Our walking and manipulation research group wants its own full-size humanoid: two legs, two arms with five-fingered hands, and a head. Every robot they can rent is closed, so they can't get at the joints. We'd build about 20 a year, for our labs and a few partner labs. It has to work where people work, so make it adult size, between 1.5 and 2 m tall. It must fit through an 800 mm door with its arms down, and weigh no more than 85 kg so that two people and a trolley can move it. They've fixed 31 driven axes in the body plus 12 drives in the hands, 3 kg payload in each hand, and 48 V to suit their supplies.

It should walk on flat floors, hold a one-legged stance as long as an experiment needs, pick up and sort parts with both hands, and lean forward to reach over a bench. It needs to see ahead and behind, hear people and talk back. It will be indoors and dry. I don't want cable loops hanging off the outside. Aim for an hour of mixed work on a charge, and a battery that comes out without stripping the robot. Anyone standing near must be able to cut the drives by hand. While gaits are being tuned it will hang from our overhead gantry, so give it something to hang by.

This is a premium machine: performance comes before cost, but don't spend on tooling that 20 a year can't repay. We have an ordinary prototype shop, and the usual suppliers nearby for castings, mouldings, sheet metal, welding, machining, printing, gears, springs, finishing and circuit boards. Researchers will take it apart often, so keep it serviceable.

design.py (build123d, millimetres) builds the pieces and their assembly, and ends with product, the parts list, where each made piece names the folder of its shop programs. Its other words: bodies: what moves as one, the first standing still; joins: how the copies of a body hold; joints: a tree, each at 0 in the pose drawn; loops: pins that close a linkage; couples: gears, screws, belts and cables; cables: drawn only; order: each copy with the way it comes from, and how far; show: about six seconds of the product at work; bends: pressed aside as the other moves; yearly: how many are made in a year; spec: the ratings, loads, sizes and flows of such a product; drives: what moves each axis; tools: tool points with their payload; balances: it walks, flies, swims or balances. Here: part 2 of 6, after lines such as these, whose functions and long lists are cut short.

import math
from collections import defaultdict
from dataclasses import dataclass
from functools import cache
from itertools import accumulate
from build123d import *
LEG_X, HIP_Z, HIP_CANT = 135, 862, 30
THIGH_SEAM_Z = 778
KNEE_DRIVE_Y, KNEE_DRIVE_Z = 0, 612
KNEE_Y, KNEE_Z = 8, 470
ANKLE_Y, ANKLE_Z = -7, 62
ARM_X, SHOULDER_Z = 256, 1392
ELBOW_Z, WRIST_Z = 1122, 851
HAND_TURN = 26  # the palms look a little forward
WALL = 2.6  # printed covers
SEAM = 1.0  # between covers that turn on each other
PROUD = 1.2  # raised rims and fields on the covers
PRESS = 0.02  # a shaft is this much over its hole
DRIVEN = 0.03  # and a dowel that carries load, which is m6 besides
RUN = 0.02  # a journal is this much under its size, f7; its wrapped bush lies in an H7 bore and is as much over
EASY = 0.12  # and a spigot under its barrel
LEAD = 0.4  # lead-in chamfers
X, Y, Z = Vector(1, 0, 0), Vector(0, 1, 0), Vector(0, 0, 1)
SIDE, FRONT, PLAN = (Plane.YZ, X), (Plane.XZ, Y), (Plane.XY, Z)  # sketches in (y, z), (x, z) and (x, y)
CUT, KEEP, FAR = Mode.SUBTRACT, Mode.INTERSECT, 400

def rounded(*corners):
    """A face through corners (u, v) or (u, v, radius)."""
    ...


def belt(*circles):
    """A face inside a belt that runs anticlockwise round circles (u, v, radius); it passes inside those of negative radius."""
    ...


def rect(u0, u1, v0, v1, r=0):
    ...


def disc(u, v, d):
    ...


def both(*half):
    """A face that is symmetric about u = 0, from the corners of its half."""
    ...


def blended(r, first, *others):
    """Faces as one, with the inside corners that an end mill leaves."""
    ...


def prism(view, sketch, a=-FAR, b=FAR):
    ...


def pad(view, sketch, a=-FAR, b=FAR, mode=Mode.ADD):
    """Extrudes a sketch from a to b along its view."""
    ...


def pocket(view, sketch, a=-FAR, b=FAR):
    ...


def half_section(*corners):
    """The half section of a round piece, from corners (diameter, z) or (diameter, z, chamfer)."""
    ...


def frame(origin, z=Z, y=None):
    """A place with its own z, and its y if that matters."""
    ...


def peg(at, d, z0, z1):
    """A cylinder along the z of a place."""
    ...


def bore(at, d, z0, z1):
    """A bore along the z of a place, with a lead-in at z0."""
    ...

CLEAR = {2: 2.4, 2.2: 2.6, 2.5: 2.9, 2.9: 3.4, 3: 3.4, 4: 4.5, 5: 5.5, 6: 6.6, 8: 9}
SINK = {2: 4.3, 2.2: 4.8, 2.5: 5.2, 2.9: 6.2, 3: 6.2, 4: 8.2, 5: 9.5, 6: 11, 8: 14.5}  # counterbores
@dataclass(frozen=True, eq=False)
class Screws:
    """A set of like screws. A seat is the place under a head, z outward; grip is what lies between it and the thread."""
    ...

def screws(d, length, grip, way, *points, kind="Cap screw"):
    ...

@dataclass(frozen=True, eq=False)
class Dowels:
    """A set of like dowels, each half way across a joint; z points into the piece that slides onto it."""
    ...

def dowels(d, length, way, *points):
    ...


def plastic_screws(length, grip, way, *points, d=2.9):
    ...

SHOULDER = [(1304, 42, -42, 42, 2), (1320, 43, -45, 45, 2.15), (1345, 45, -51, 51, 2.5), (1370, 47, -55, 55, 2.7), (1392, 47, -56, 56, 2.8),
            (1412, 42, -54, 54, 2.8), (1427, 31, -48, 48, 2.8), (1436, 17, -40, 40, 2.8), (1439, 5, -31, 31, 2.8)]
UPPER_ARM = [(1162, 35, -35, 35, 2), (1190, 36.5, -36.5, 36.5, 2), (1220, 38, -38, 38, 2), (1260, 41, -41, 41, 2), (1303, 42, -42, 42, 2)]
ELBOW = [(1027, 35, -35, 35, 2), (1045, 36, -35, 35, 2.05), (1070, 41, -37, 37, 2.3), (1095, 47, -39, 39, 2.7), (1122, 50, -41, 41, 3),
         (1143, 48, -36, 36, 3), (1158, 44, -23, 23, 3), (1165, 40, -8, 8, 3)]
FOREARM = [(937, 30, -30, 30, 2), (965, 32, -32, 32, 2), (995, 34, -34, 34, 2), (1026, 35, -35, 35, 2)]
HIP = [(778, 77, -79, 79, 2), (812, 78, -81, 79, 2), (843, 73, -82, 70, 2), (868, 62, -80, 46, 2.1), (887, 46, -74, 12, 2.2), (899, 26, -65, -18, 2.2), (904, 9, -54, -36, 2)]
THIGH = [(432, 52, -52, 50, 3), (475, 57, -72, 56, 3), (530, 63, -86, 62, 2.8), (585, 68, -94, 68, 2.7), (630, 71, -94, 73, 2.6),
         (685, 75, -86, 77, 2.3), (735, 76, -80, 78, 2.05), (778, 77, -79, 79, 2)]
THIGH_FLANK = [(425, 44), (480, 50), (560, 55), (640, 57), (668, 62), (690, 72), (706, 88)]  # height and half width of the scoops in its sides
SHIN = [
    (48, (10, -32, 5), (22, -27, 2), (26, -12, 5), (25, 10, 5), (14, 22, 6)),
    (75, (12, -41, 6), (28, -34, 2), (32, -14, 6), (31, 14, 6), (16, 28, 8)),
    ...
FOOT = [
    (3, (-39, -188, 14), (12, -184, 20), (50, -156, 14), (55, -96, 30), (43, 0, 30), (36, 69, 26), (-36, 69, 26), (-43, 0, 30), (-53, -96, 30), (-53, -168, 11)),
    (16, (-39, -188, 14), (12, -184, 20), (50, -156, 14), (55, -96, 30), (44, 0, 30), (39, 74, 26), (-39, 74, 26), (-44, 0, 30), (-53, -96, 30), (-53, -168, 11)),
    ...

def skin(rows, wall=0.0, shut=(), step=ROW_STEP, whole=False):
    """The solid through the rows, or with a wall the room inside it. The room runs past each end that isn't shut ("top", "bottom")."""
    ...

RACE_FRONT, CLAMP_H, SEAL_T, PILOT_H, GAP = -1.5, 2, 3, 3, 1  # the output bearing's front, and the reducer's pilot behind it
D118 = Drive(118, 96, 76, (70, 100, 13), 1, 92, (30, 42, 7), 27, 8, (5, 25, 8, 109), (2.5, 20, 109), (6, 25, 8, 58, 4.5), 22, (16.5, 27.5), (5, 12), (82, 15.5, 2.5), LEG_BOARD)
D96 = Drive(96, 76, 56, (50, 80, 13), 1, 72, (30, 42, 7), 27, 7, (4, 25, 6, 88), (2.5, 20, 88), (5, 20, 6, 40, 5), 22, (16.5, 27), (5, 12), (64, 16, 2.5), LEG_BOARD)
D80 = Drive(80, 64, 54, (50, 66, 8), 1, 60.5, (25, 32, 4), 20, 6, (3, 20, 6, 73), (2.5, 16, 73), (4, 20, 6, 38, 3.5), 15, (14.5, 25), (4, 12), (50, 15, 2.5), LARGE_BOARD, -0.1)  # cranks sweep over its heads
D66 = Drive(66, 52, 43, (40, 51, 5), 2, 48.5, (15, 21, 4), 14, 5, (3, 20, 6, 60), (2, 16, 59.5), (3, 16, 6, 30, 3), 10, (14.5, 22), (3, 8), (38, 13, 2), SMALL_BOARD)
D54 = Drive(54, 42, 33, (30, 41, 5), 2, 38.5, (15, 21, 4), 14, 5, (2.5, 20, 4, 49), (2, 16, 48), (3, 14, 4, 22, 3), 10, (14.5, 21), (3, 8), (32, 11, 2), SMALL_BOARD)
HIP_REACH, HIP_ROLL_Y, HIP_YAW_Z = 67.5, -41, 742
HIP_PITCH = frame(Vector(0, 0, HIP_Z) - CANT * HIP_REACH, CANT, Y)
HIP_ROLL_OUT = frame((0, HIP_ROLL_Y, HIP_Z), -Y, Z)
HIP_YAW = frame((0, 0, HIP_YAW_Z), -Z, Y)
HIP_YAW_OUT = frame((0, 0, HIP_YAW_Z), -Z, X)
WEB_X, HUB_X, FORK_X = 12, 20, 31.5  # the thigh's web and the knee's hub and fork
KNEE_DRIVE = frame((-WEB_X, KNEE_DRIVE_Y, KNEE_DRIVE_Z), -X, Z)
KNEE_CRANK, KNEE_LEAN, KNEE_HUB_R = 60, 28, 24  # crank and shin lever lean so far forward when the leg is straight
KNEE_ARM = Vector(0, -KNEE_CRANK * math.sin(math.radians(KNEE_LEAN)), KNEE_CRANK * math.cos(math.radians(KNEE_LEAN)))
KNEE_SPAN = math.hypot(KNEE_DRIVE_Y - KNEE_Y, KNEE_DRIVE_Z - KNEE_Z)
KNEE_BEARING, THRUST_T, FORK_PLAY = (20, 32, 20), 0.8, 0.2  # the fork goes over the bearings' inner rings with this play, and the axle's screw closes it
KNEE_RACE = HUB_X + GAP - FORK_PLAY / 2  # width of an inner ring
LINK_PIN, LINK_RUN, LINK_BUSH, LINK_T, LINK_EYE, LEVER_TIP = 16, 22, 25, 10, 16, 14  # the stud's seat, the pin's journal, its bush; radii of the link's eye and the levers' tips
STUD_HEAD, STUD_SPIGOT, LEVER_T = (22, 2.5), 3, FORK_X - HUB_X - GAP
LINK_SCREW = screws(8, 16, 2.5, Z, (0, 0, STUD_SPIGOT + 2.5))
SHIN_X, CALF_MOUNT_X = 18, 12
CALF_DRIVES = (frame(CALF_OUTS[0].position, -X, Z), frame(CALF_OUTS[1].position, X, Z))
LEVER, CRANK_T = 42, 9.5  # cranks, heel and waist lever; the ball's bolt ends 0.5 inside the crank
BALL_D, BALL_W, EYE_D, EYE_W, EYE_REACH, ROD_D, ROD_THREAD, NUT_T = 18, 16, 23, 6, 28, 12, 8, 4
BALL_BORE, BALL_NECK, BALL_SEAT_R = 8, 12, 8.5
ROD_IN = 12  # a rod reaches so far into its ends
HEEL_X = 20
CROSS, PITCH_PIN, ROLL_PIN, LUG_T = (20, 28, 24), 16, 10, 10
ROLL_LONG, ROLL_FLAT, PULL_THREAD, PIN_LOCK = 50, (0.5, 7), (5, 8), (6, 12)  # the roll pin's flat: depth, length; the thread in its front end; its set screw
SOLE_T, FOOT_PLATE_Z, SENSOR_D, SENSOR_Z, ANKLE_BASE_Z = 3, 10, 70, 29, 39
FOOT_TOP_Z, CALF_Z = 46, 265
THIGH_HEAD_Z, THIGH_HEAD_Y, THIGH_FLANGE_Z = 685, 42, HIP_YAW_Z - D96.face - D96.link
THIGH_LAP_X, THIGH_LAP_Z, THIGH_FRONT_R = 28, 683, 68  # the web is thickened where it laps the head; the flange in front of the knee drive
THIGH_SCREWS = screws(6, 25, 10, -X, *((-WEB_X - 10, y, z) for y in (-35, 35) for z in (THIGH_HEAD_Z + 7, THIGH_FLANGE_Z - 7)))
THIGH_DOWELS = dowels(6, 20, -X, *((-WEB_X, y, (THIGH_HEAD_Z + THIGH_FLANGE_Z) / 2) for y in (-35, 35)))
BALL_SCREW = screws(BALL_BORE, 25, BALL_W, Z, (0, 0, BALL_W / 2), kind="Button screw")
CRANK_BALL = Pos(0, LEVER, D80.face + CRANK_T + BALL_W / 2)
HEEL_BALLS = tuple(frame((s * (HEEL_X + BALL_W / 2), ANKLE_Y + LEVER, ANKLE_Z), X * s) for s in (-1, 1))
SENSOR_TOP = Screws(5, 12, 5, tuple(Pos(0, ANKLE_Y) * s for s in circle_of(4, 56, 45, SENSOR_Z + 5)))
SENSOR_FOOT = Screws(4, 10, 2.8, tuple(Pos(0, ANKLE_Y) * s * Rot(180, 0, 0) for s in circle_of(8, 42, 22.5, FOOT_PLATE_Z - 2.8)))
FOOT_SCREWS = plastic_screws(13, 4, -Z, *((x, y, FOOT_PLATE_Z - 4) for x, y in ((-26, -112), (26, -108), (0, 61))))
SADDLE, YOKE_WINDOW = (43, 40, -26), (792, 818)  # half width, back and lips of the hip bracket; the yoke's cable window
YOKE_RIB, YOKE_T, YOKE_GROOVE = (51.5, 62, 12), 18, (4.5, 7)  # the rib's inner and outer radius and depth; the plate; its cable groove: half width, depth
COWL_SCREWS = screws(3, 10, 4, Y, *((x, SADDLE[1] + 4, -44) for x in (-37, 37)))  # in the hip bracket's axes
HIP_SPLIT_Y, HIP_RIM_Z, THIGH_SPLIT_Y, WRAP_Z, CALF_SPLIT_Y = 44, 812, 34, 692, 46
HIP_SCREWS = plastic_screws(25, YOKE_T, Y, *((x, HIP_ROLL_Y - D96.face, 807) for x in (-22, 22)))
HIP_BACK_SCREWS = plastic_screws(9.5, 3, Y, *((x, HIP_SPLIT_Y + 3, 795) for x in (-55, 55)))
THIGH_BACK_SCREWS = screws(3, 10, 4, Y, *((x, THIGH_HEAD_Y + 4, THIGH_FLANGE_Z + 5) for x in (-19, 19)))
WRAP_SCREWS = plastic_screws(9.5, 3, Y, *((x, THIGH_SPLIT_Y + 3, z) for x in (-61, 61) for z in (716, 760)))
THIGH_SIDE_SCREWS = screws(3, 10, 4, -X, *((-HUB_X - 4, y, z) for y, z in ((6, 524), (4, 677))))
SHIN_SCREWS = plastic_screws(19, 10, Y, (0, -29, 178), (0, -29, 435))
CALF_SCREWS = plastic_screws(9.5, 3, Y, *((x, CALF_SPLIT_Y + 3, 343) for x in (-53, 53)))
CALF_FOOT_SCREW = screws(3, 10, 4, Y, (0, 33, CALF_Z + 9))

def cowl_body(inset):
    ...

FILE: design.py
@cache
def make_hip_cowl():
    """The dark hood over the roll drive, with two slots and an eye between them."""
    with BuildPart() as cowl:
        add(cowl_body(0))
        add(cowl_body(WALL).cut(*COWL_SCREWS.bosses(8)), mode=CUT)
        pocket(PLAN, rect(-FAR, FAR, -FAR, FAR), -FAR, D118.face - HIP_REACH + 4)
        pocket(SIDE, rect(0, 7, -30, 22, 3), -FAR, -30)
        pocket(PLAN, rect(-36, -29, -40, 22, 3), 20, FAR)
        add(peg(frame((0, 1, 0), (-3, 0, 2)), 5, 0, 70), mode=CUT)
        add(COWL_SCREWS.holes(20), mode=CUT)
    return cowl.part


def make_hip_yoke():
    """From the roll drive's output down to the yaw drive. Its thick plate, and a rib round the front of its foot, take the hip's pitch torque."""
    back, (inner, outer, deep), (half, groove) = HIP_ROLL_Y - D96.face, YOKE_RIB, YOKE_GROOVE
    front, low = back - YOKE_T, HIP_YAW_Z - D96.plate
    with BuildPart() as yoke:
        pad(FRONT, belt((0, HIP_Z, 28), (-38, HIP_RIM_Z + 14, 0), (-38, low, 0), (38, low, 0), (38, HIP_RIM_Z + 14, 0)), front, back)
        pad(PLAN, both((38, front), (outer, -24, 40), (outer, 8, 12), (28, 50, 30)), low - deep, HIP_YAW_Z)
        pocket(PLAN, disc(0, 0, 2 * inner) + rect(-FAR, FAR, 0, FAR), 0, low)
        pocket(FRONT, rect(-FAR, FAR, HIP_Z + 9, 1000), -FAR, back - D96.link - 1)  # under the crown of the dome
        for s in (-1, 1):  # room for the thigh's cover to turn
            pocket(FRONT, rect(*sorted((s * 27, s * 60)), 0, HIP_RIM_Z + 8, 8.2), -FAR, front + 6)
        add(D96.link_holes(HIP_ROLL_OUT, YOKE_T), mode=CUT)
        add(D96.seat_holes(HIP_YAW, peg), mode=CUT)
        pocket(FRONT, rect(-9, 9, YOKE_WINDOW[0], YOKE_WINDOW[1], 4), -FAR, back)
        pocket(FRONT, rect(-half, half, YOKE_WINDOW[0] + 5, HIP_Z, 3.5), -FAR, front + groove)
        add(HIP_SCREWS.holes(), mode=CUT)
    return yoke.part


@cache
def make_thigh_head():
    top = HIP_YAW_Z - D96.face
    with BuildPart() as head:
        pad(PLAN, rect(-27, 27, -THIGH_HEAD_Y, THIGH_HEAD_Y, 4), THIGH_FLANGE_Z, top)
        pad(PLAN, rect(-WEB_X, WEB_X - 2, -THIGH_HEAD_Y, THIGH_HEAD_Y), THIGH_HEAD_Z, THIGH_FLANGE_Z)
        pocket(PLAN, rect(-30, 30, -27.5, 27.5), THIGH_HEAD_Z, THIGH_FLANGE_Z)
        add(D96.link_holes(HIP_YAW_OUT, D96.link), mode=CUT)
        add(THIGH_SCREWS.threads(2 * WEB_X - 2) + THIGH_BACK_SCREWS.threads() + THIGH_DOWELS.holes(True), mode=CUT)
    return head.part


THIGH_FRONT = (KNEE_DRIVE_Y + 61 - THIGH_FRONT_R, KNEE_DRIVE_Z, 61)
THIGH_WEB = [(KNEE_Y, KNEE_Z, KNEE_HUB_R), (KNEE_Y + 62, KNEE_Z + 56, -42), (KNEE_DRIVE_Y, KNEE_DRIVE_Z, 61), (THIGH_HEAD_Y, THIGH_FLANGE_Z, 0), (-THIGH_HEAD_Y, THIGH_FLANGE_Z, 0), THIGH_FRONT]


@cache
def make_thigh_frame():
    """A channel: the web carries the knee drive, and a deep flange runs from the hub round the front of the drive up to the head."""
    with BuildPart() as thigh:
        pad(SIDE, belt(*THIGH_WEB), -THIGH_LAP_X, HUB_X)
        pocket(SIDE, rect(-FAR, FAR, 0, THIGH_LAP_Z), -FAR, -HUB_X)
        pocket(SIDE, rect(-FAR, FAR, THIGH_HEAD_Z - 0.5, 800), -WEB_X)
        pocket(SIDE, disc(KNEE_DRIVE_Y, KNEE_DRIVE_Z, D118.od + 1) + rect(0, FAR, KNEE_DRIVE_Z - 52, KNEE_DRIVE_Z + 34), -WEB_X)
        pocket(SIDE, belt((KNEE_Y - 6, 506, 10), (KNEE_Y - 6, 534, 10), (KNEE_Y - 28, 540, 8)), -WEB_X)
        add(D118.seat_holes(KNEE_DRIVE) + THIGH_SCREWS.holes(10) + THIGH_DOWELS.holes(False), mode=CUT)
        add(THIGH_SIDE_SCREWS.threads(HUB_X - WEB_X)[:1] + THIGH_SIDE_SCREWS.threads()[1::2], mode=CUT)  # through the web, and blind in the flange
        add([bore(frame((0, KNEE_Y, KNEE_Z), X * s), KNEE_BEARING[1] - PRESS, HUB_X, 0) for s in (-1, 1)], mode=CUT)
    return thigh.part


def stud_holes(at):
    """For a link stud, whose place is on the lever's outer face."""
    return [peg(at, LINK_PIN, -LEVER_T, 0), peg(at, STUD_HEAD[0] + 0.5, -LEVER_T, STUD_HEAD[1] - LEVER_T)]


def make_knee_crank():
    with BuildPart() as crank:
        pad(PLAN, belt((0, 0, D118.flange / 2), (0, KNEE_CRANK, LEVER_TIP)), D118.face, D118.face + LEVER_T)
        add(D118.link_holes(Location(), LEVER_T) + stud_holes(Pos(0, KNEE_CRANK, D118.face + LEVER_T)), mode=CUT)
    return crank.part


def make_knee_link():
    with BuildPart() as link:
        pad(PLAN, belt((0, 0, LINK_EYE), (22, KNEE_SPAN / 2, -13), (0, KNEE_SPAN, LINK_EYE), (-22, KNEE_SPAN / 2, -13)), 0, LINK_T)
        for y in (0, KNEE_SPAN):
            pocket(PLAN, disc(0, y, LINK_BUSH))
    return link.part


def make_link_stud():
    """Pressed into crank or shin from behind, up to its head; z = 0 is their outer face."""
    seat, under = LINK_PIN + 0.04, STUD_HEAD[1] - LEVER_T
    with BuildPart() as stud:
        revolve(half_section((0, -LEVER_T), (STUD_HEAD[0], -LEVER_T, LEAD), (STUD_HEAD[0], under), (seat, under), (seat, STUD_SPIGOT - 0.3, LEAD), (0, STUD_SPIGOT - 0.3)), Axis.Z)
        add(peg(Location(), LINK_SCREW.d, -LEVER_T, STUD_SPIGOT), mode=CUT)
    return stud.part


def make_link_pin():
    """Sits on the stud's spigot."""
    run, top, seat, head = LINK_RUN - RUN, GAP + LINK_T + 0.2, LINK_PIN + 0.06, STUD_SPIGOT + LINK_SCREW.grip
    with BuildPart() as pin:
        revolve(half_section((seat, 0, 0.3), (run, 0, 0.3), (run, top), (26, top), (26, top + 2, 1.2), (SINK[8], top + 2), (SINK[8], head), (CLEAR[8], head), (CLEAR[8], STUD_SPIGOT), (seat, STUD_SPIGOT)), Axis.Z)
    return pin.part


def make_knee_race():
    """It stands out of its bearing as far as the fork; z = 0 is the hub's face."""
    d, big, _ = KNEE_BEARING
    with BuildPart() as race:
        revolve(half_section((d, HUB_X), (d + 0.32 * (big - d), HUB_X), (d + 0.32 * (big - d), HUB_X - KNEE_RACE, 0.6), (d, HUB_X - KNEE_RACE)), Axis.Z)
    return race.part


def make_knee_axle():
    """z = 0 is the middle of the knee; the head is sunk in the inner cheek."""
    d, end = KNEE_BEARING[0] - 0.01, FORK_X - 0.3
    with BuildPart() as axle:
        revolve(half_section((0, -FORK_X), (24, -FORK_X, LEAD), (24, 3 - FORK_X), (d, 3 - FORK_X), (d, end, 0.8), (0, end)), Axis.Z)
        add(screws(8, 16, 2.3, Z, (0, 0, FORK_X + 2)).threads(), mode=CUT)
    return axle.part


def shin_outline():
    (_, uy, uz), (_, ly, lz), r = *(d.position for d in CALF_DRIVES), D80.od / 2 + 4
    return belt((ANKLE_Y, ANKLE_Z, 13), (108, 140, -100), (uy, uz, r), (KNEE_Y - 14, 436, 8), (-32, 436, 8), (ly, lz, r))


@cache
def make_shin_frame():
    (_, uy, uz), (_, ly, lz) = (d.position for d in CALF_DRIVES)
    pin, cheek = Vector(0, KNEE_Y, KNEE_Z) + KNEE_ARM, HUB_X + GAP
    with BuildPart() as shin:
        fork = belt((KNEE_Y, KNEE_Z, 21), (pin.Y, pin.Z, LEVER_TIP), (-32, 436, 8), (KNEE_Y - 14, 436, 8))
        pad(SIDE, blended(5.2, shin_outline(), fork), -SHIN_X, SHIN_X)
        pad(SIDE, fork, -FORK_X, FORK_X)
        pocket(FRONT, rect(-cheek, cheek, KNEE_Z - KNEE_HUB_R - 4, 600, 5.2))
        pocket(FRONT, rect(-cheek, cheek, KNEE_Z - KNEE_HUB_R - 10, 600, 5.2), KNEE_Y - 10)
        pocket(SIDE, rect(-FAR, FAR, KNEE_Z + 24, 600), 0)  # only the inner cheek goes on as the lever
        pocket(FRONT, rect(-CROSS[0] / 2 - 0.1, CROSS[0] / 2 + 0.1, 0, ANKLE_Z + 34, 5.2))
        pocket(SIDE, disc(uy, uz, D80.od + 1), -CALF_MOUNT_X)
        pocket(SIDE, disc(ly, lz, D80.od + 1), -FAR, CALF_MOUNT_X)
        for a, b in ((-FAR, -2.5), (2.5, FAR)):
            pocket(SIDE, belt((-12, 118, 12), (-14, 154, 16)), a, b)
            pocket(SIDE, belt((-15, 205, 20), (-16, 230, 24)), a, b)
        for drive in CALF_DRIVES:
            add(D80.seat_holes(drive), mode=CUT)
        add(SHIN_SCREWS.holes(60, 6) + CALF_FOOT_SCREW.threads(), mode=CUT)
        pocket(SIDE, disc(KNEE_Y, KNEE_Z, KNEE_BEARING[0]))
        pocket(SIDE, disc(KNEE_Y, KNEE_Z, 24.5), -FAR, 3 - FORK_X)
        add(stud_holes(frame(pin - X * FORK_X, -X)), mode=CUT)
        pocket(SIDE, disc(ANKLE_Y, ANKLE_Z, PITCH_PIN + 2))
    return shin.part


def make_crank():
    """Ankle and waist."""
    with BuildPart() as crank:
        pad(PLAN, belt((0, 0, 25), (0, LEVER, BALL_SEAT_R)), D80.face, D80.face + CRANK_T)
        add(D80.link_holes(Location(), CRANK_T) + BALL_SCREW.at(CRANK_BALL).threads(CRANK_T), mode=CUT)
    return crank.part


def make_rod(span):
    """Between the middles of its rod ends at z = 0 and span; the threads are M8."""
    a, neck = EYE_REACH - ROD_IN, EYE_REACH + NUT_T + 4
    with BuildPart() as rod:
        revolve(half_section((0, a), (ROD_THREAD, a, 0.8), (ROD_THREAD, neck), (ROD_D, neck, LEAD), (ROD_D, span - neck, LEAD), (ROD_THREAD, span - neck), (ROD_THREAD, span - a, 0.8), (0, span - a)), Axis.Z)
    return rod.part


def make_rod_eye():
    """Its shank runs along z, its ball's bolt along x."""
    with BuildPart() as eye:
        pad(SIDE, disc(0, 0, EYE_D), -EYE_W / 2, EYE_W / 2)
        revolve(half_section((0, 9.5), (EYE_W - 1, 9.5), (ROD_D + 0.5, 15), (ROD_D + 0.5, EYE_REACH), (ROD_THREAD, EYE_REACH), (ROD_THREAD, EYE_REACH - ROD_IN - 2), (0, EYE_REACH - ROD_IN - 2)), Axis.Z)
        Sphere(BALL_D / 2 + 0.03, mode=CUT)
    return eye.part


def make_rod_ball():
    with BuildPart() as ball:
        Sphere(BALL_D / 2)
        Cylinder(BALL_NECK / 2, BALL_W)
        Box(BALL_D + 1, BALL_D + 1, BALL_W, mode=KEEP)
        Cylinder(BALL_BORE / 2 + 0.02, BALL_W, mode=CUT)
    return ball.part


def make_ankle_cross():
    with BuildPart() as cross:
        pad(SIDE, rect(-CROSS[1] / 2, CROSS[1] / 2, -CROSS[2] / 2, CROSS[2] / 2, 5), -CROSS[0] / 2, CROSS[0] / 2)
        pocket(SIDE, disc(0, 0, PITCH_PIN))
        pocket(FRONT, disc(0, 0, ROLL_PIN))
    return cross.part


def make_pitch_pin():
    """The roll pin slides through it and locks it, and is locked in turn by the set screw in its end."""
    with BuildPart() as pin:
        revolve(half_section((0, -SHIN_X), (PITCH_PIN - 0.03, -SHIN_X, 0.6), (PITCH_PIN - 0.03, SHIN_X, 0.6), (0, SHIN_X)), Axis.Z)
        pocket(FRONT, disc(0, 0, ROLL_PIN))
        pocket(PLAN, disc(0, 0, PIN_LOCK[0]), 0)
    return pin.part


def make_roll_pin():
    """Its middle is at the origin, with the flat toward +y; it is drawn out by the thread in its end."""
    (deep, long), (thread, thread_deep), d, half = ROLL_FLAT, PULL_THREAD, ROLL_PIN - RUN, ROLL_LONG / 2
    with BuildPart() as pin:
        revolve(half_section((0, -half), (d, -half, 1), (d, half, 1), (thread, half), (thread, half - thread_deep), (0, half - thread_deep)), Axis.Z)
        pocket(SIDE, rect(ROLL_PIN / 2 - deep, d, -long / 2, long / 2))
    return pin.part


def make_ankle_block():
    near, heel = CROSS[1] / 2 + 0.1, ANKLE_Y + LEVER
    with BuildPart() as block:
        pad(PLAN, belt((0, ANKLE_Y, SENSOR_D / 2), (HEEL_X, heel + BALL_SEAT_R, 0), (-HEEL_X, heel + BALL_SEAT_R, 0)), SENSOR_Z, ANKLE_BASE_Z)
        lug = belt((0, ANKLE_Z, 9.5), (-9.5, ANKLE_BASE_Z, 0), (9.5, ANKLE_BASE_Z, 0))
        pad(FRONT, lug, ANKLE_Y - near - LUG_T, ANKLE_Y - near)
        pad(FRONT, lug, ANKLE_Y + near, ANKLE_Y + near + LUG_T)
        pad(SIDE, belt((heel, ANKLE_Z, BALL_SEAT_R), (heel - BALL_SEAT_R, ANKLE_BASE_Z, 0), (heel + BALL_SEAT_R, ANKLE_BASE_Z, 0)), -HEEL_X, HEEL_X)
        pocket(PLAN, rect(-FAR, FAR, ANKLE_Y + near + LUG_T, ANKLE_Y + near + LUG_T + 10.4), ANKLE_BASE_Z)  # room for a 10 mm mill
        pocket(FRONT, disc(0, ANKLE_Z, ROLL_PIN + 2), -FAR, ANKLE_Y + near + LUG_T)
        add(SENSOR_TOP.holes(ANKLE_BASE_Z - SENSOR_Z - 5) + [hole for ball in HEEL_BALLS for hole in BALL_SCREW.at(ball).threads()], mode=CUT)
    return block.part


def make_force_sensor():
    with BuildPart() as sensor:
        with Locations((0, ANKLE_Y, FOOT_PLATE_Z)):
            Cylinder(SENSOR_D / 2, SENSOR_Z - FOOT_PLATE_Z, align=(Align.CENTER, Align.CENTER, Align.MIN))
        add(SENSOR_TOP.threads(8.5) + SENSOR_FOOT.threads(8.5), mode=CUT)
    return sensor.part


FOOT_PLATE = [(-44, -179, 22), (12, -175, 30), (45, -150, 24), (49, -96, 80), (39, 0, 80), (31, 66, 26), (-31, 66, 26), (-34, 0, 80), (-48, -96, 80)]
SOLE = [(-51, -187, 24), (14, -182, 34), (50, -155, 26), (53, -96, 80), (42, 0, 80), (35, 68, 30), (-35, 68, 30), (-39, 38, 6), (-26, 22, 12), (-26, -30, 12), (-46, -52, 8), (-52, -96, 80)]
ARCH = [(42, 0), (-50, 0), (-6, 27, 26)]
INSTEP = [(-200, 14), (-140, 30, 120), (-60, 62), (-200, 62)]  # flat, with a crisp edge round the toes


@cache
def make_foot_plate():
    with BuildPart() as plate:
        pad(PLAN, rounded(*FOOT_PLATE), SOLE_T, FOOT_PLATE_Z)
        pocket(PLAN, rounded((-34, -170, 14), (12, -168, 14), (38, -148, 10), (39, -124, 8), (-37, -124, 8)), SOLE_T + 3)
        add(SENSOR_FOOT.holes(10) + FOOT_SCREWS.holes(10), mode=CUT)
    return plate.part


@cache
def make_sole():
    with BuildPart() as sole:
        pad(PLAN, rounded(*SOLE), 0, SOLE_T)
        add(SENSOR_FOOT.holes(10) + FOOT_SCREWS.holes(10), mode=CUT)  # the foot's screws come out through it
    return sole.part


@cache
def make_foot_cover():
    top = lambda z: rounded((-FAR, z), (44, z, 8), (56, z + 21, 6), (FAR, z + 21), (FAR, 100), (-FAR, 100))
    with BuildPart() as cover:
        add(skin(FOOT, step=7, whole=True))
        pocket(SIDE, top(FOOT_TOP_Z))
        pocket(SIDE, rounded(*INSTEP))
        roof = (prism(SIDE, rect(-FAR, 0, FOOT_TOP_Z - WALL, 100)), prism(SIDE, Pos(0, -WALL - 0.2) * rounded(*INSTEP)))
        add(skin(FOOT, WALL, step=7, whole=True).cut(*roof, *FOOT_SCREWS.posts(8, 30), prism(PLAN, rect(-2, 2, 63, 90), FOOT_PLATE_Z, 40)), mode=CUT)
        pocket(PLAN, rounded((-33, 20), (-33, -44, 14), (33, -44, 14), (33, 20)), FOOT_TOP_Z - 6)
        pocket(SIDE, rounded(*ARCH), -FAR, -36)
        add(FOOT_SCREWS.threads(), mode=CUT)
    return cover.part


# ---------------------------------------------------------------- leg covers
def above(z):
    return prism(PLAN, rect(-FAR, FAR, -FAR, FAR), z, 2000)


def behind(y):
    return prism(PLAN, rect(-FAR, FAR, y, FAR), -FAR, 2000)


@cache
def hip_shell():
    with BuildPart() as shell:
        add(skin(HIP, step=9))
        add(skin(HIP, WALL, ("top",), step=9).cut(*HIP_SCREWS.posts(8, 40), *HIP_BACK_SCREWS.lugs()), mode=CUT)
        pocket(SIDE, rounded((HIP_ROLL_Y - D96.face - 0.5, HIP_RIM_Z, 16), (FAR, HIP_RIM_Z), (FAR, 1000), (HIP_ROLL_Y - D96.face - 0.5, 1000)))
        pocket(PLAN, rect(-FAR, FAR, -FAR, FAR), 0, THIGH_SEAM_Z + SEAM)
        add(HIP_SCREWS.threads() + HIP_BACK_SCREWS.threads() + HIP_BACK_SCREWS.holes(40), mode=CUT)
    return shell.part


def make_hip_dome():
    with BuildPart() as dome:
        add(hip_shell())
        add(behind(HIP_SPLIT_Y), mode=CUT)
    return dome.part


def make_hip_back():
    with BuildPart() as back:
        add(hip_shell())
        add(behind(HIP_SPLIT_Y), mode=KEEP)
    return back.part


THIGH_EDGE = [(FAR, WRAP_Z), (32, WRAP_Z, 12), (13, 668, 30), (12, 446, 14), (-3, 435, 8), (-44, 464, 40), (-72, 493), (-FAR, 493), (-FAR, 400), (FAR, 400)]
KNEE_NOTCH = [(0, 400), (44, 400), (41, 488, 60), (24, 539, 20)]
THIGH_SLOT = (-49, -17, 480, 683, 5)
THIGH_PANEL = [(60, 420), (-90, 420), (-90, 478.5), (-47, 478.5), (-59, 530, 200), (-68, 600, 150), (-60, 660, 45), (-20, 683, 40), (60, 683)]


@cache
def thigh_shell():
    flanks = lambda inset: prism(FRONT, both(*((x - inset * (1 + 0.3 * (z > 660)), z, 25 * (425 < z < 700)) for z, x in THIGH_FLANK), (THIGH_FLANK[-1][1], 800)))
    with BuildPart() as shell:
        add(skin(THIGH, step=18) & flanks(0))
        add((skin(THIGH, WALL, step=18) & flanks(WALL)).cut(*THIGH_BACK_SCREWS.bosses(9), *WRAP_SCREWS.lugs(), *THIGH_SIDE_SCREWS.bosses(9)), mode=CUT)
        pocket(SIDE, rounded(*THIGH_EDGE))
        pocket(FRONT, both(*KNEE_NOTCH[1:]), -FAR, -50)
        pocket(FRONT, rect(*THIGH_SLOT), -FAR, -58)
        pocket(SIDE, disc(KNEE_Y - 68, KNEE_Z + 6, 22), -FAR, -FORK_X)  # for the link's pin
        add(THIGH_BACK_SCREWS.holes(50) + WRAP_SCREWS.holes(50) + WRAP_SCREWS.threads() + THIGH_SIDE_SCREWS.holes(50), mode=CUT)
    return shell.part


def thigh_flank(side):
    """The inner flank reaches to the slot."""
    flank = prism(SIDE, rounded(*THIGH_PANEL), *sorted((0, side * FAR)))
    return flank if side > 0 else flank + prism(FRONT, rect(-FAR, sum(THIGH_SLOT[:2]) / 2, 400, 660), -FAR, 0)


@cache
def make_thigh_cover():
    with BuildPart() as cover:
        add(thigh_shell())
        add([thigh_flank(-1), thigh_flank(1)], mode=CUT)
        add(behind(THIGH_SPLIT_Y), mode=CUT)
    return cover.part


@cache
def make_thigh_panel(side):
    """The scooped flank is a piece of its own; the outer one is bonded to the thigh cover beside its crease"""
    with BuildPart() as panel:
        add(thigh_shell())
        add(thigh_flank(side), mode=KEEP)
    return panel.part


def make_thigh_wrap():
    with BuildPart() as wrap:
        add(thigh_shell())
        add(behind(THIGH_SPLIT_Y), mode=KEEP)
    return wrap.part


SHIN_BACK_EDGE = [(FAR, CALF_Z), (12, CALF_Z, 12), (-1, 180, 300), (-15, 100, 200), (-17, 55), (-FAR, 55), (-FAR, 30), (FAR, 30)]
SHIN_TOP_EDGE = [(FAR, 380), (70, 380), (40, 406, 50), (-21, 430, 100), (-56, 451, 40), (-62, 478), (-58, 600), (FAR, 600)]
SHIN_TIP = [(80, 440), (38, 468, 60), (19, 527, 17)]


@cache
def shin_shell():
    posts = [post.cut(prism(SIDE, shin_outline()), prism(SIDE, rect(-40, 0, 400, 460))) for post in SHIN_SCREWS.at(Pos(0, 5, 0)).posts(9, 60)]
    with BuildPart() as shell:
        add(skin(SHIN, step=26))
        add(skin(SHIN, WALL, step=26).cut(*posts, *CALF_SCREWS.lugs()), mode=CUT)
        pocket(SIDE, rounded(*SHIN_BACK_EDGE))
        pocket(SIDE, rounded(*SHIN_TOP_EDGE))
        pocket(FRONT, rounded(*SHIN_TIP, *((-x, *rest) for x, *rest in SHIN_TIP[::-1]), (-80, 600), (80, 600)), -FAR, -40)
        pocket(FRONT, rect(-14.5, 14.5, 30, 90, 12), -FAR, -20)  # for the foot's front lug
        pocket(FRONT, rect(-46, 46, 358, 450, 10), 30)  # for the knee drive when the knee is folded
        add(SHIN_SCREWS.at(Pos(0, 1, 0)).threads(11) + CALF_SCREWS.holes(30) + CALF_SCREWS.threads(), mode=CUT)
    return shell.part


def make_shin_cover():
    with BuildPart() as cover:
        add(shin_shell())
        add(above(CALF_Z - 0.5), mode=KEEP)
        add(behind(CALF_SPLIT_Y), mode=CUT)
    return cover.part


def make_shin_guard():
    """Bonded to the shin cover, since the two are longer than the printer"""
    with BuildPart() as guard:
        add(shin_shell())
        add(above(CALF_Z - 0.5), mode=CUT)
    return guard.part


def make_calf_cover():
    with BuildPart() as calf:
        add(shin_shell())
        add(behind(CALF_SPLIT_Y), mode=KEEP)
        add(CALF_FOOT_SCREW.bosses(10, 8, 28.5)[0].cut(prism(SIDE, shin_outline())))
        add(CALF_FOOT_SCREW.holes(40, 4), mode=CUT)
    return calf.part


# ---------------------------------------------------------------- pelvis: two plates tie the hip plates and the waist deck
PELVIS_Y, PELVIS_T, HIP_TIES = 61, 6, (-33, 33)
WAIST_YAW = WAIST_YAW_OUT = frame((0, 0, 1011), Z, Y)
HIP_SEAT = Pos(LEG_X, 0, 0) * HIP_PITCH
HIP_TIE_POINTS = [(HIP_SEAT * Pos(t, 0, D118.plate / 2)).position for t in HIP_TIES]
DECK_LEG_Z = 974
DECK_TIES = [(x, DECK_LEG_Z + 7) for x in (-24, 24)]
PELVIS_SCREWS = screws(5, 10, 2.4, -Y, *((x, -PELVIS_Y - 2.4, z) for x, z in [(s * p.X, p.Z) for p in HIP_TIE_POINTS for s in (-1, 1)] + DECK_TIES))
PELVIS_ALL = [PELVIS_SCREWS, PELVIS_SCREWS.at(Rot(0, 0, 180))]
PELVIS_DOWELS = dowels(4, 12, -Y, *((s * p.X, -PELVIS_Y, p.Z) for t in (-22, 22) for p in [(HIP_SEAT * Pos(t, 0, D118.plate / 2)).position] for s in (-1, 1)),
                       *((x, -PELVIS_Y, DECK_LEG_Z + 7) for x in (-13, 13)))
HIP_DOWELS, DECK_DOWELS = (Dowels(4, 12, tuple(turn * s for turn in (Location(), Rot(0, 0, 180)) for s in PELVIS_DOWELS.seats if keep((turn * s).position.X)))
                           for keep in (lambda x: x > 30, lambda x: abs(x) < 30))


def make_hip_plate():
    with BuildPart() as plate:
        pad(PLAN, both((39, -PELVIS_Y), (61, -26, 40), (61, 26, 40), (39, PELVIS_Y)), 0, D118.plate)
        add(D118.seat_holes(Location()) + [hole for s in PELVIS_ALL for hole in s.at(HIP_SEAT.inverse()).threads()] + HIP_DOWELS.at(HIP_SEAT.inverse()).holes(True), mode=CUT)
    return plate.part


def make_pelvis_plate():
    with BuildPart() as plate:
        pad(FRONT, both((68, 858, 8), (107, 924, 8), (56, 961, 40), (32, 988, 6)), -PELVIS_Y - PELVIS_T, -PELVIS_Y)
        add(PELVIS_SCREWS.holes(PELVIS_T) + PELVIS_DOWELS.holes(False) + IMU_SCREWS.holes() + PELVIS_BACK_SCREWS.at(AROUND).threads(PELVIS_T), mode=CUT)
    return plate.part


def make_waist_deck():
    top = WAIST_YAW.position.Z
    with BuildPart() as deck:
        pad(PLAN, disc(0, 0, D96.od + 6), DECK_LEG_Z, top + D96.plate)
        pad(PLAN, blended(8.5, disc(0, 0, D96.od + 6), rect(-30, 30, -PELVIS_Y, PELVIS_Y, 2)), DECK_LEG_Z, DECK_LEG_Z + 14)
        pocket(PLAN, disc(0, 0, D96.od + 0.6), 0, top)
        add(D96.seat_holes(WAIST_YAW) + [hole for s in PELVIS_ALL for hole in s.threads()] + DECK_DOWELS.holes(True), mode=CUT)
    return deck.part


# ---------------------------------------------------------------- arm: where its drives lie
SHOULDER_REACH, SHOULDER_ROLL_Y, ARM_YAW_Z, ELBOW_X, FOREARM_ROLL_Z = 85, -21, 1335, 24.5, 1070
SHOULDER_PITCH = frame((-SHOULDER_REACH, 0, SHOULDER_Z), X, Z)
SHOULDER_PITCH_OUT = frame((-SHOULDER_REACH, 0, SHOULDER_Z), X, Y)
SHOULDER_OWN = frame((0, 0, SHOULDER_Z), X, Y)  # the shoulder bracket's own axes: z along the pitch axis
SHOULDER_ROLL = frame((0, SHOULDER_ROLL_Y, SHOULDER_Z), -Y, X)
SHOULDER_ROLL_OUT = frame((0, SHOULDER_ROLL_Y, SHOULDER_Z), -Y, Z)
ARM_YAW = frame((0, 0, ARM_YAW_Z), Z, -Y)

ARM_YAW_OUT = frame((0, 0, ARM_YAW_Z), Z, Y)
ELBOW_DRIVE = frame((ELBOW_X, 0, ELBOW_Z), X, -Z)
ELBOW_OUT = frame((ELBOW_X, 0, ELBOW_Z), X, Z)
TURNED = Rot(0, 0, HAND_TURN)
FOREARM_ROLL = TURNED * frame((0, 0, FOREARM_ROLL_Z), Z, Y)
FOREARM_ROLL_OUT = frame((0, 0, FOREARM_ROLL_Z), Z, -X)
FOOT_T, HUB, DRUM_D, DRUM_X, NECK_X = 8, 27, 72, 29.5, 13  # knuckles' feet, shoulder hub, elbow drum and neck
ARM_BARREL, FOREARM_BARREL = (73, 1250, 18), (60, 990, 14)  # outside, lower end, length of the spigot in it
CAP_SLOT = (-28, 37, 1366)
CAP_FIELD = [(27, 1307, 14), (45, 1360, 40), (45, 1450)]  # the raised shield on its front and back
ELBOW_RIB_X, ELBOW_DIMPLE = 4, (-2, 1176)  # the rib runs down the front of the neck and round the drum
ELBOW_RIB = [(0, 1212, 0), (-23, 1212, 0), (-30, 1179, -20), (-18, 1166, -8), (-3, ELBOW_Z + 2, DRUM_D / 2 - 1)]
CUFF_D, CUFF_Z = 54.4, (858, 864, 929, 936, 944)
WRIST_LEVER, WRIST_TOP, STUD_H, WRIST_BALL, WRIST_CROSS, WRIST_POST = (11.5, 13), 10.5, 10, 7, (13, 13, 11), (9, -10.5, 1.5)
WRIST_PIN, WRIST_DOWEL, POST_FOOT, POST_Y = 6, (4, 22), (18, 8), -4.5  # the post's foot: half length, thickness
POST_BUSH, DISH_BUSH = (8, 5), (5.5, 4)  # outside and length
POST_EYE, FORK_DEEP, FORK_TOP = 6.3, 13, 25  # the post's fork, from the wrist's axis
DISH_RIM, DISH_WELL, DISH_LUG = 4, (9.3, 3), (5.25, 8.5, 4.4)  # the fork swings through the well: half length, depth; the lugs: radius, half width of their foot, thickness
WRIST_HALF = WRIST_CROSS[0] / 2 + 0.1 + POST_BUSH[1]
DISH_Z = WRIST_Z - STUD_H
ARM_LINER, PLUG_LINER, DISH_LINER = Pos(-20, 0, sum(ARM_BARREL[1:])), Pos(0, -19, sum(FOREARM_BARREL[1:])), Pos(0, -15.6, DISH_Z)  # the mouths of the cable holes
WRIST_CLIP = frame((4, WRIST_POST[1], 902), -Y, Z)
THUMB_AT = Pos(-23.5, -20, 0) * Rot(0, 0, 70)  # its y points away from the palm
SERVO_Z, EAR_R, SHAFT_D, SHAFT_FLAT = (803, 832), 6, 5, 2
EAR_Z = (SERVO_Z[1] + 1, SERVO_Z[1] + 7)
EAR_SCREW = THUMB_AT * frame((-EAR_R, 0, sum(EAR_Z) / 2), -X)


def round_screws(d, length, barrel, size, sleeve):
    """From behind into the spigot: four that bear on the barrel, or one between them that holds the sleeve."""
    seat, angles = (barrel[0] / 2 + 1.6, (0,)) if sleeve else (barrel[0] / 2 - 0.5, (-60, -28, 28, 60))
    return Screws(d, length, seat - size.od / 2 - 0.1, tuple(Rot(0, 0, a) * frame((0, seat, barrel[1] + barrel[2] / 2), Y) for a in angles), "Button screw")


ARM_SCREWS, ARM_SLEEVE_SCREW = round_screws(4, 10, ARM_BARREL, D66, False), round_screws(3, 10, ARM_BARREL, D66, True)
FOREARM_SCREWS, FOREARM_SLEEVE_SCREW = round_screws(3, 8, FOREARM_BARREL, D54, False), round_screws(3, 10, FOREARM_BARREL, D54, True)
CAP_SCREWS = screws(3, 8, 3, Y, *((x, 29, ARM_YAW_Z + D66.face + FOOT_T / 2) for x in (-12, 12)))
CAP_TIES = plastic_screws(9.5, 3, Y, *((x, 3, 1349) for x in (-38, 38)), d=2.2)
COWL_BACK_SCREWS = screws(3, 8, 2.5, Y, *((x, 33.5, FOREARM_ROLL_Z + D54.face + FOOT_T / 2) for x in (-8, 8)), kind="Button screw")
POST_SCREWS = screws(4, 12, 5, Z, *((x, POST_Y, FOREARM_BARREL[1] + 5) for x in (-13, 13)))
POST_DOWELS = [Pos(x, POST_Y, FOREARM_BARREL[1]) for x in (-6, 6)]
STUD_TOP_SCREWS = screws(2.5, 8, 4, Z, *((x, WRIST_TOP, FOREARM_BARREL[1] + 4) for x in (-WRIST_TOP, WRIST_TOP)))
STUD_LOW_SCREWS = screws(2.5, 6, 2.2, -Z, *((s * WRIST_LEVER[0], WRIST_LEVER[1], DISH_Z - 2.2) for s in (-1, 1)))
CUFF_SEAT = (-4.5, 913)  # a pad on the post, as high as the fork that the cuff slides over
CUFF_SCREW = screws(3, 10, 4, -X, (-WRIST_HALF - 4, *CUFF_SEAT))
COLLAR_SCREWS = screws(4, 12, 6.5, X, *((D80.plate - SHOULDER_REACH + 6.5, y, SHOULDER_Z + z) for y in (-11, 11) for z in (-40, 40)))


def make_shoulder_bracket():
    """From the pitch drive's output to the roll drive, which shows as the dark band of the shoulder."""
    own, base, front = SHOULDER_OWN.inverse(), D80.face - SHOULDER_REACH, SHOULDER_ROLL_Y - D80.plate
    with BuildPart() as bracket:
        pad(PLAN, rect(-HUB, HUB, front, HUB, 12), base, -33)
        pad(FRONT, belt((0, 0, D80.od / 2 + 1.5), (-HUB, -52, 0), (HUB, -52, 0)), front, SHOULDER_ROLL_Y)
        pad(FRONT, rect(-HUB, HUB, -52, -33), SHOULDER_ROLL_Y, HUB)
        pocket(FRONT, disc(0, 0, D80.od + 0.6), SHOULDER_ROLL_Y)
        add(D80.seat_holes(own * SHOULDER_ROLL) + D80.link_holes(own * SHOULDER_PITCH_OUT, D80.out[4]), mode=CUT)
        pocket(PLAN, belt(*((x, y, 10.2) for x, y in ((-9, -10.8), (9, -10.8), (13.6, 0), (8, 11.4), (-8, 11.4), (-13.6, 0)))), base + D80.out[4], 0)
        pocket(FRONT, rect(-4, 4, -57, 0, 3.5), 0)  # cable way
    return bracket.part


def make_shoulder_knuckle():
    back, low = SHOULDER_ROLL_Y - D80.face, ARM_YAW_Z + D66.face
    with BuildPart() as knuckle:
        pad(FRONT, belt((0, SHOULDER_Z, 26), (-23, low, 0), (23, low, 0)), back - FOOT_T, back)
        pad(PLAN, rounded((-23, back), (23, back), (23, 26, 6), (-23, 26, 6)), low, low + FOOT_T)
        add(D80.link_holes(SHOULDER_ROLL_OUT, FOOT_T) + D66.link_holes(ARM_YAW_OUT, FOOT_T) + CAP_SCREWS.threads(), mode=CUT)
        pocket(FRONT, rect(-3.5, 3.5, low + PILOT_H - 1, low + 24, 3.2), -FAR, -4)  # cable groove
    return knuckle.part


def make_barrel(s, barrel, mount_z, these, sleeve_screw):
    """Carries a drive in its top and the next bracket's spigot in its foot."""
    (d, low, long), own = barrel, Rot(0, 0, 180 * (s is D66)) * Pos(0, 0, -mount_z)
    with BuildPart() as tube:
        revolve(half_section((s.spigot, s.plate, 0.3), (d, s.plate, LEAD), (d, low - mount_z, LEAD), (s.od + 0.2, low - mount_z, LEAD), (s.od + 0.2, 0), (s.spigot, 0, 0.3)), Axis.Z)
        add(s.mount_screws.holes(s.sink, s.ring_z) + these.at(own).holes(0, 1.5) + sleeve_screw.at(own).holes(0, 1.5), mode=CUT)
        add([seat * Solid.make_box(20, long, 2, Plane((-10, -long / 2, 0))) for seat in these.at(own).seats], mode=CUT)  # flats for the heads
    return tube.part


@cache
def make_elbow_bracket():
    """Spigot, neck and the drum that holds the elbow drive."""
    _, low, long = ARM_BARREL
    with BuildPart() as bracket:
        pad(PLAN, disc(0, 0, D66.od + 0.2 - EASY), low, low + long)
        neck = rounded((-7, ELBOW_Z), (20, ELBOW_Z), (20, low, 5.2), (27, low), (27, low + 1), (-30, low + 1), (-30, low), (-24, low, 5.2), (-24, 1212, 20), (-7, 1186, 20))
        pad(SIDE, neck, -NECK_X, NECK_X)
        pad(SIDE, disc(0, ELBOW_Z, DRUM_D), -DRUM_X, DRUM_X)
        fillet([e for e in bracket.edges().filter_by(Axis.X) if e.length < 2 * NECK_X + 1 and ELBOW_Z < e.center().Z < ELBOW_Z + DRUM_D / 2], 5.2)
        pad(SIDE, belt(*ELBOW_RIB), -ELBOW_RIB_X, ELBOW_RIB_X)
        add([peg(frame((s * NECK_X, *ELBOW_DIMPLE), X * s), 4.5, -2, 0) for s in (-1, 1)], mode=CUT)
        pocket(SIDE, disc(0, ELBOW_Z, D66.od + 0.4), -FAR, ELBOW_X)
        add(D66.seat_holes(ELBOW_DRIVE) + ARM_SCREWS.threads() + ARM_SLEEVE_SCREW.threads(), mode=CUT)
        add(peg(ARM_LINER, 12, -long, 0), mode=CUT)
        pocket(SIDE, rect(2, 14, 1164, low - 8, 4), -FAR, -4)
        pocket(SIDE, rect(-6, 12, ELBOW_Z, 1162), -FAR, -19)
    return bracket.part


@cache
def make_elbow_knuckle():
    side, low = ELBOW_X + D66.face, FOREARM_ROLL_Z + D54.face
    with BuildPart() as knuckle:
        pad(SIDE, belt((0, ELBOW_Z, 21), (-17, low + 14, 0), (-17, low, 0), (17, low, 0), (17, low + 14, 0)), side, side + 6.5)
        pad(PLAN, rounded((side, -17), (side, 17), (13, 17, 4), (13, 31, 2), (-13, 31, 2), (-17, 12, 10), (-17, -17, 10)), low, low + FOOT_T)
        add(D66.link_holes(ELBOW_OUT, 6.5) + D54.link_holes(FOREARM_ROLL_OUT, FOOT_T) + COWL_BACK_SCREWS.threads(), mode=CUT)
        pocket(SIDE, rect(-3.5, 3.5, low + PILOT_H - 1, low + 24, 3.2), 4)  # cable groove
    return knuckle.part


def make_wrist_plug():
    _, low, long = FOREARM_BARREL
    with BuildPart() as plug:
        revolve(half_section((0, low), (D54.od + 0.2 - EASY, low, LEAD), (D54.od + 0.2 - EASY, low + long, LEAD), (0, low + long)), Axis.Z)
        add(POST_SCREWS.holes(long - 5) + STUD_TOP_SCREWS.holes(long - 4) + FOREARM_SCREWS.threads() + FOREARM_SLEEVE_SCREW.threads(), mode=CUT)
        add([peg(at, 3.03, 0, long) for at in POST_DOWELS], mode=CUT)
        add(peg(PLUG_LINER, 12, -long, 0), mode=CUT)
    return plug.part


@cache
def make_wrist_post():
    """Ends in the fork of the wrist's cross, which takes the forearm's whole torque. Its back is hollowed for the actuators' ball sockets."""
    (half, front, back), top, gap = WRIST_POST, FOREARM_BARREL[1], WRIST_CROSS[0] / 2 + 0.1
    side = belt((0, WRIST_Z, POST_EYE), (9.3, WRIST_Z + 10.5, -5.2), (4, WRIST_Z + 19, 0), (back, WRIST_Z + FORK_TOP, 0), (back, top, 0), (front, top, 0), (front, WRIST_Z + FORK_DEEP, 0),
                (-POST_EYE - 10, WRIST_Z + 2, -10))
    with BuildPart() as post:
        pad(SIDE, side, -WRIST_HALF, WRIST_HALF)
        for s in (-1, 1):
            pocket(SIDE, rect(-FAR, FAR, WRIST_Z + FORK_TOP, top), *sorted((s * half, s * FAR)))
        pad(SIDE, disc(*CUFF_SEAT, 9), -WRIST_HALF, -half)
        pad(SIDE, rect(front, back, top - POST_FOOT[1], top), -POST_FOOT[0], POST_FOOT[0])
        pocket(SIDE, rect(-FAR, FAR, 0, WRIST_Z + FORK_DEEP), -gap, gap)
        pocket(SIDE, disc(0, WRIST_Z, POST_BUSH[0]))
        add(POST_SCREWS.threads(POST_FOOT[1]) + CUFF_SCREW.threads() + [peg(at, 3 - DRIVEN, -4, 0) for at in POST_DOWELS], mode=CUT)
    return post.part


def make_wrist_cross():
    with BuildPart() as cross:
        Box(*WRIST_CROSS)
        pocket(SIDE, disc(0, 0, WRIST_PIN))
        pocket(FRONT, disc(0, 0, WRIST_DOWEL[0] - RUN - DRIVEN))
    return cross.part


def make_wrist_pin():
    """The cross's dowel passes through it and locks it."""
    with BuildPart() as pin:
        revolve(half_section((0, -WRIST_HALF), (WRIST_PIN - RUN, -WRIST_HALF, 0.3), (WRIST_PIN - RUN, WRIST_HALF, 0.3), (0, WRIST_HALF)), Axis.Z)
        pocket(FRONT, disc(0, 0, WRIST_DOWEL[0] + 0.03))
    return pin.part


TONGUE = (-8.5, -2, -1, 16, 824)
PALM_SCREWS = screws(2.5, 8, 2.5, -X, *((TONGUE[0] - 2.5, y, 829) for y in (3, 12)))


@cache
def make_wrist_dish():
    """The hand's flange: the cross's second fork, the seats of two ball studs, a tongue for the palm and an ear for the thumb."""
    near, low, thumb, (eye, foot, thick) = WRIST_CROSS[1] / 2 + 0.1, DISH_Z - 5, THUMB_AT.position, DISH_LUG
    with BuildPart() as dish:
        pad(PLAN, disc(0, 0, 43), low, DISH_Z + DISH_RIM)
        pocket(PLAN, disc(0, 0, 40.8), DISH_Z, 900)
        pad(PLAN, blended(3.2, disc(0, 0, 43), belt((0, 0, EAR_R), (thumb.X, thumb.Y, EAR_R))), low, EAR_Z[1])
        pad(PLAN, disc(thumb.X, thumb.Y, 2 * EAR_R), EAR_Z[0], low)
        for a in (near, -near - thick):
            pad(FRONT, both((foot, DISH_Z), (foot, DISH_Z + DISH_RIM), (eye, DISH_Z + DISH_RIM, 3.1), (eye, WRIST_Z)), a, a + thick)
            pad(FRONT, disc(0, WRIST_Z, 2 * eye), a, a + thick)
        pocket(PLAN, rect(-DISH_WELL[0], DISH_WELL[0], -near, near, 5), DISH_Z - DISH_WELL[1], DISH_Z)
        pad(PLAN, rect(*TONGUE[:4], 1.5), TONGUE[4], low)
        pocket(FRONT, disc(0, WRIST_Z, DISH_BUSH[0]))
        add([peg(THUMB_AT, SHAFT_D + 0.03, *EAR_Z), peg(EAR_SCREW, 3, -EAR_R, 0)], mode=CUT)
        add(peg(DISH_LINER, 7, low - DISH_Z, 0), mode=CUT)
        add(STUD_LOW_SCREWS.holes(2.8) + PALM_SCREWS.threads(TONGUE[1] - TONGUE[0]), mode=CUT)
    return dish.part


def make_ball_stud():
    """Its ball at the origin, its foot below."""
    with BuildPart() as stud:
        Sphere(WRIST_BALL / 2)
        revolve(half_section((0, 0), (2.6, 0), (2.6, -4.4), (5.6, -5.2), (5.6, -STUD_H), (2.5, -STUD_H), (2.5, 4.6 - STUD_H), (0, 4.6 - STUD_H)), Axis.Z)
    return stud.part


def make_wrist_actuator(span, rod):
    """A roller-screw actuator between ball sockets at z = 0 and span: its case, or its rod."""
    with BuildPart() as part:
        if rod:
            revolve(half_section((0, span - 62), (4.96, span - 62), (4.96, span - 6), (8.6, span - 3), (8.6, span + 0.7), (0, span + 0.7)), Axis.Z)
        else:
            revolve(half_section((0, -0.7), (8.6, -0.7), (8.6, 7), (15, 8), (15, span - 34, 1), (5, span - 34), (5, span - 74), (0, span - 74)), Axis.Z)
        with Locations((0, 0, span * rod)):
            Sphere(WRIST_BALL / 2 + 0.02, mode=CUT)
    return part.part


WRIST_BALLS = [(Vector(s * WRIST_TOP, WRIST_TOP, FOREARM_BARREL[1] - STUD_H), Vector(s * WRIST_LEVER[0], WRIST_LEVER[1], WRIST_Z)) for s in (-1, 1)]
WRIST_SPAN = (WRIST_BALLS[0][0] - WRIST_BALLS[0][1]).length


# ---------------------------------------------------------------- arm covers
@cache
def make_shoulder_collar():
    """The dark ring on the torso, with the lifting eye on top and a tab below; z runs outward. It is milled from the solid and bolted to the frame."""
    foot = D80.plate - SHOULDER_REACH
    with BuildPart() as collar:
        pad(PLAN, disc(0, 0, 95), foot, foot + 6.5)
        pad(PLAN, belt((0, 0, 54), (-57.5, 19.5, -6), (-54, 0, 13), (-57.5, -19.5, -6), (0, 0, 54), (59.5, -13, -6), (63, 0, 6), (59.5, 13, -6)), foot + 6.5, foot + 14)
        pad(PLAN, belt((0, 0, 47), (-50, 19.5, -6), (-54, 0, 13), (-50, -19.5, -6)), foot + 14, foot + 19)
        pocket(PLAN, disc(-56, 0, 12))
        pocket(PLAN, disc(0, 0, 70))
        pocket(PLAN, disc(0, 0, 80), foot, foot + 1.5)
        pocket(PLAN, rect(-60, 60, -60, 60) - rect(-60, 60, -42.5, 42.5), foot, foot + 1.5)
        add(COLLAR_SCREWS.at(SHOULDER_OWN.inverse()).holes(30), mode=CUT)
    return collar.part


@cache
def cap_shell():
    front, back, low = CAP_SLOT
    with BuildPart() as shell:
        add(skin(SHOULDER, step=9))
        add(skin(SHOULDER, -PROUD, ("top",), step=9) & prism(FRONT, both(*CAP_FIELD)))
        add(skin(SHOULDER, WALL, ("top",), step=9).cut(*CAP_SCREWS.bosses(7.6), *CAP_TIES.lugs(7.4, 11)), mode=CUT)
        pocket(SIDE, rounded((front, low, 6), (back, low, 6), (back, 1500), (front, 1500)))
        pocket(SIDE, rounded((front, low - 14, 3), (back, low - 14, 3), (back, 1500), (front, 1500)), -FAR, 0)
        add(CAP_SCREWS.holes(40) + CAP_TIES.holes(50) + CAP_TIES.threads(), mode=CUT)
    return shell.part


@cache
def make_shoulder_cap(back):
    with BuildPart() as cap:
        add(cap_shell())
        add(behind(0), mode=KEEP if back else CUT)
    return cap.part


def sleeve_room(rows, barrel):
    """The room in a sleeve, less the rib that centres it on its barrel."""
    d, low, long = barrel
    return skin(rows, WALL, step=22).cut(prism(PLAN, disc(0, 0, 200) - disc(0, 0, d + 0.2), low + 1, low + long - 1))


ELBOW_CUT = [(-FAR, 1213), (-30, 1213, 8), (-20, 1186, 20), (9, 1167, 20), (FAR, 1167), (FAR, 1100), (-FAR, 1100)]
ELBOW_CHEEK = [(36, 1020), (36, 1043), (47.5, 1122, 150), (43, 1170)]


def make_arm_sleeve():
    with BuildPart() as sleeve:
        add(skin(UPPER_ARM, step=22))
        add(sleeve_room(UPPER_ARM, ARM_BARREL), mode=CUT)
        pocket(PLAN, disc(0, 0, D66.od + 0.8), 1100, ARM_BARREL[1])
        pocket(SIDE, rounded(*ELBOW_CUT))
        add(ARM_SCREWS.holes(10) + ARM_SLEEVE_SCREW.holes(10), mode=CUT)
    return sleeve.part


def make_elbow_cowl():
    """With flat cheeks, and a raised rim round its mouth."""
    gap, cheek = DRUM_X + 1, ELBOW_X + D66.face + 6.8
    mouth = lambda more: both((26 + more, 1074 - more, 20 + more), (gap + more, 1102, 30), (gap + more, 1200))
    cheeks = lambda inset: prism(FRONT, both(*((x - inset, *rest) for x, *rest in ELBOW_CHEEK)))
    with BuildPart() as cowl:
        add(skin(ELBOW, step=9) & cheeks(0))
        add(skin(ELBOW, -PROUD, ("top",), step=9) & prism(FRONT, mouth(4.5), -FAR, 0))
        add((skin(ELBOW, WALL, ("top",), step=9) & cheeks(WALL)).cut(prism(FRONT, rect(-14, 14, 1073, 1087), 31, 60)), mode=CUT)
        pocket(FRONT, mouth(0), -FAR, 0)
        pocket(FRONT, both((26, 1087, 8), (gap, 1102, 20), (gap, 1200)), 0, FAR)
        pocket(PLAN, rect(-cheek, cheek, -21.5, 21.5, 0.4), 1090, 1200)
        add(COWL_BACK_SCREWS.holes(20), mode=CUT)
    return cowl.part


def make_forearm_sleeve():
    with BuildPart() as sleeve:
        add(skin(FOREARM, step=15))
        add(sleeve_room(FOREARM, FOREARM_BARREL), mode=CUT)
        add(FOREARM_SCREWS.holes(10) + FOREARM_SLEEVE_SCREW.holes(10), mode=CUT)
    return sleeve.part


@cache
def make_cuff():
    end, cone, shoulder, neck, top = CUFF_Z
    with BuildPart() as cuff:
        revolve(half_section((48.2, end), (50.4, end), (CUFF_D, cone), (CUFF_D, shoulder, 1), (51.6, shoulder), (51.6, neck), (54.2, neck + 2), (54.2, top), (49, top), (49, cone)), Axis.Z)
        add(CUFF_SCREW.bosses(8, over=CUFF_D / 2 - WRIST_HALF - 5.3))
        add(CUFF_SCREW.holes(30), mode=CUT)
    return cuff.part


# ---------------------------------------------------------------- hand
# A finger's own axes: x along its pins, y toward the back of the hand. Each is bent by a lead-screw actuator
# in the palm, and a link from the palm curls its tip.
FINGERS_Y, KNUCKLE, PALM_X, BACK_X = (-24, -5.5, 13, 31.5), (-1, 766), 2, 12.6
FINGER_HEAD, SLOT_W, PHALANX = 11.6, 3.4, 41
FINGER_LEVER, FINGER_TOP, LINK_FROM, LINK_TO = (5.7, 4.8), (6, 58), (-5, 4.2), (5, 4.2 - PHALANX)
LINK_SPAN = math.dist(LINK_FROM, LINK_TO)
FINGERS = [frame((KNUCKLE[0], y, KNUCKLE[1]), Z, X) for y in FINGERS_Y]
PROXIMAL = [(-48, 8.2, -6.5, 6.5, 3.2), (-30, 8.2, -7.5, 7.5, 3.2), (-8, 8.2, -8, 8.5, 3.2), (10, 8.2, -8, 10, 3.6)]
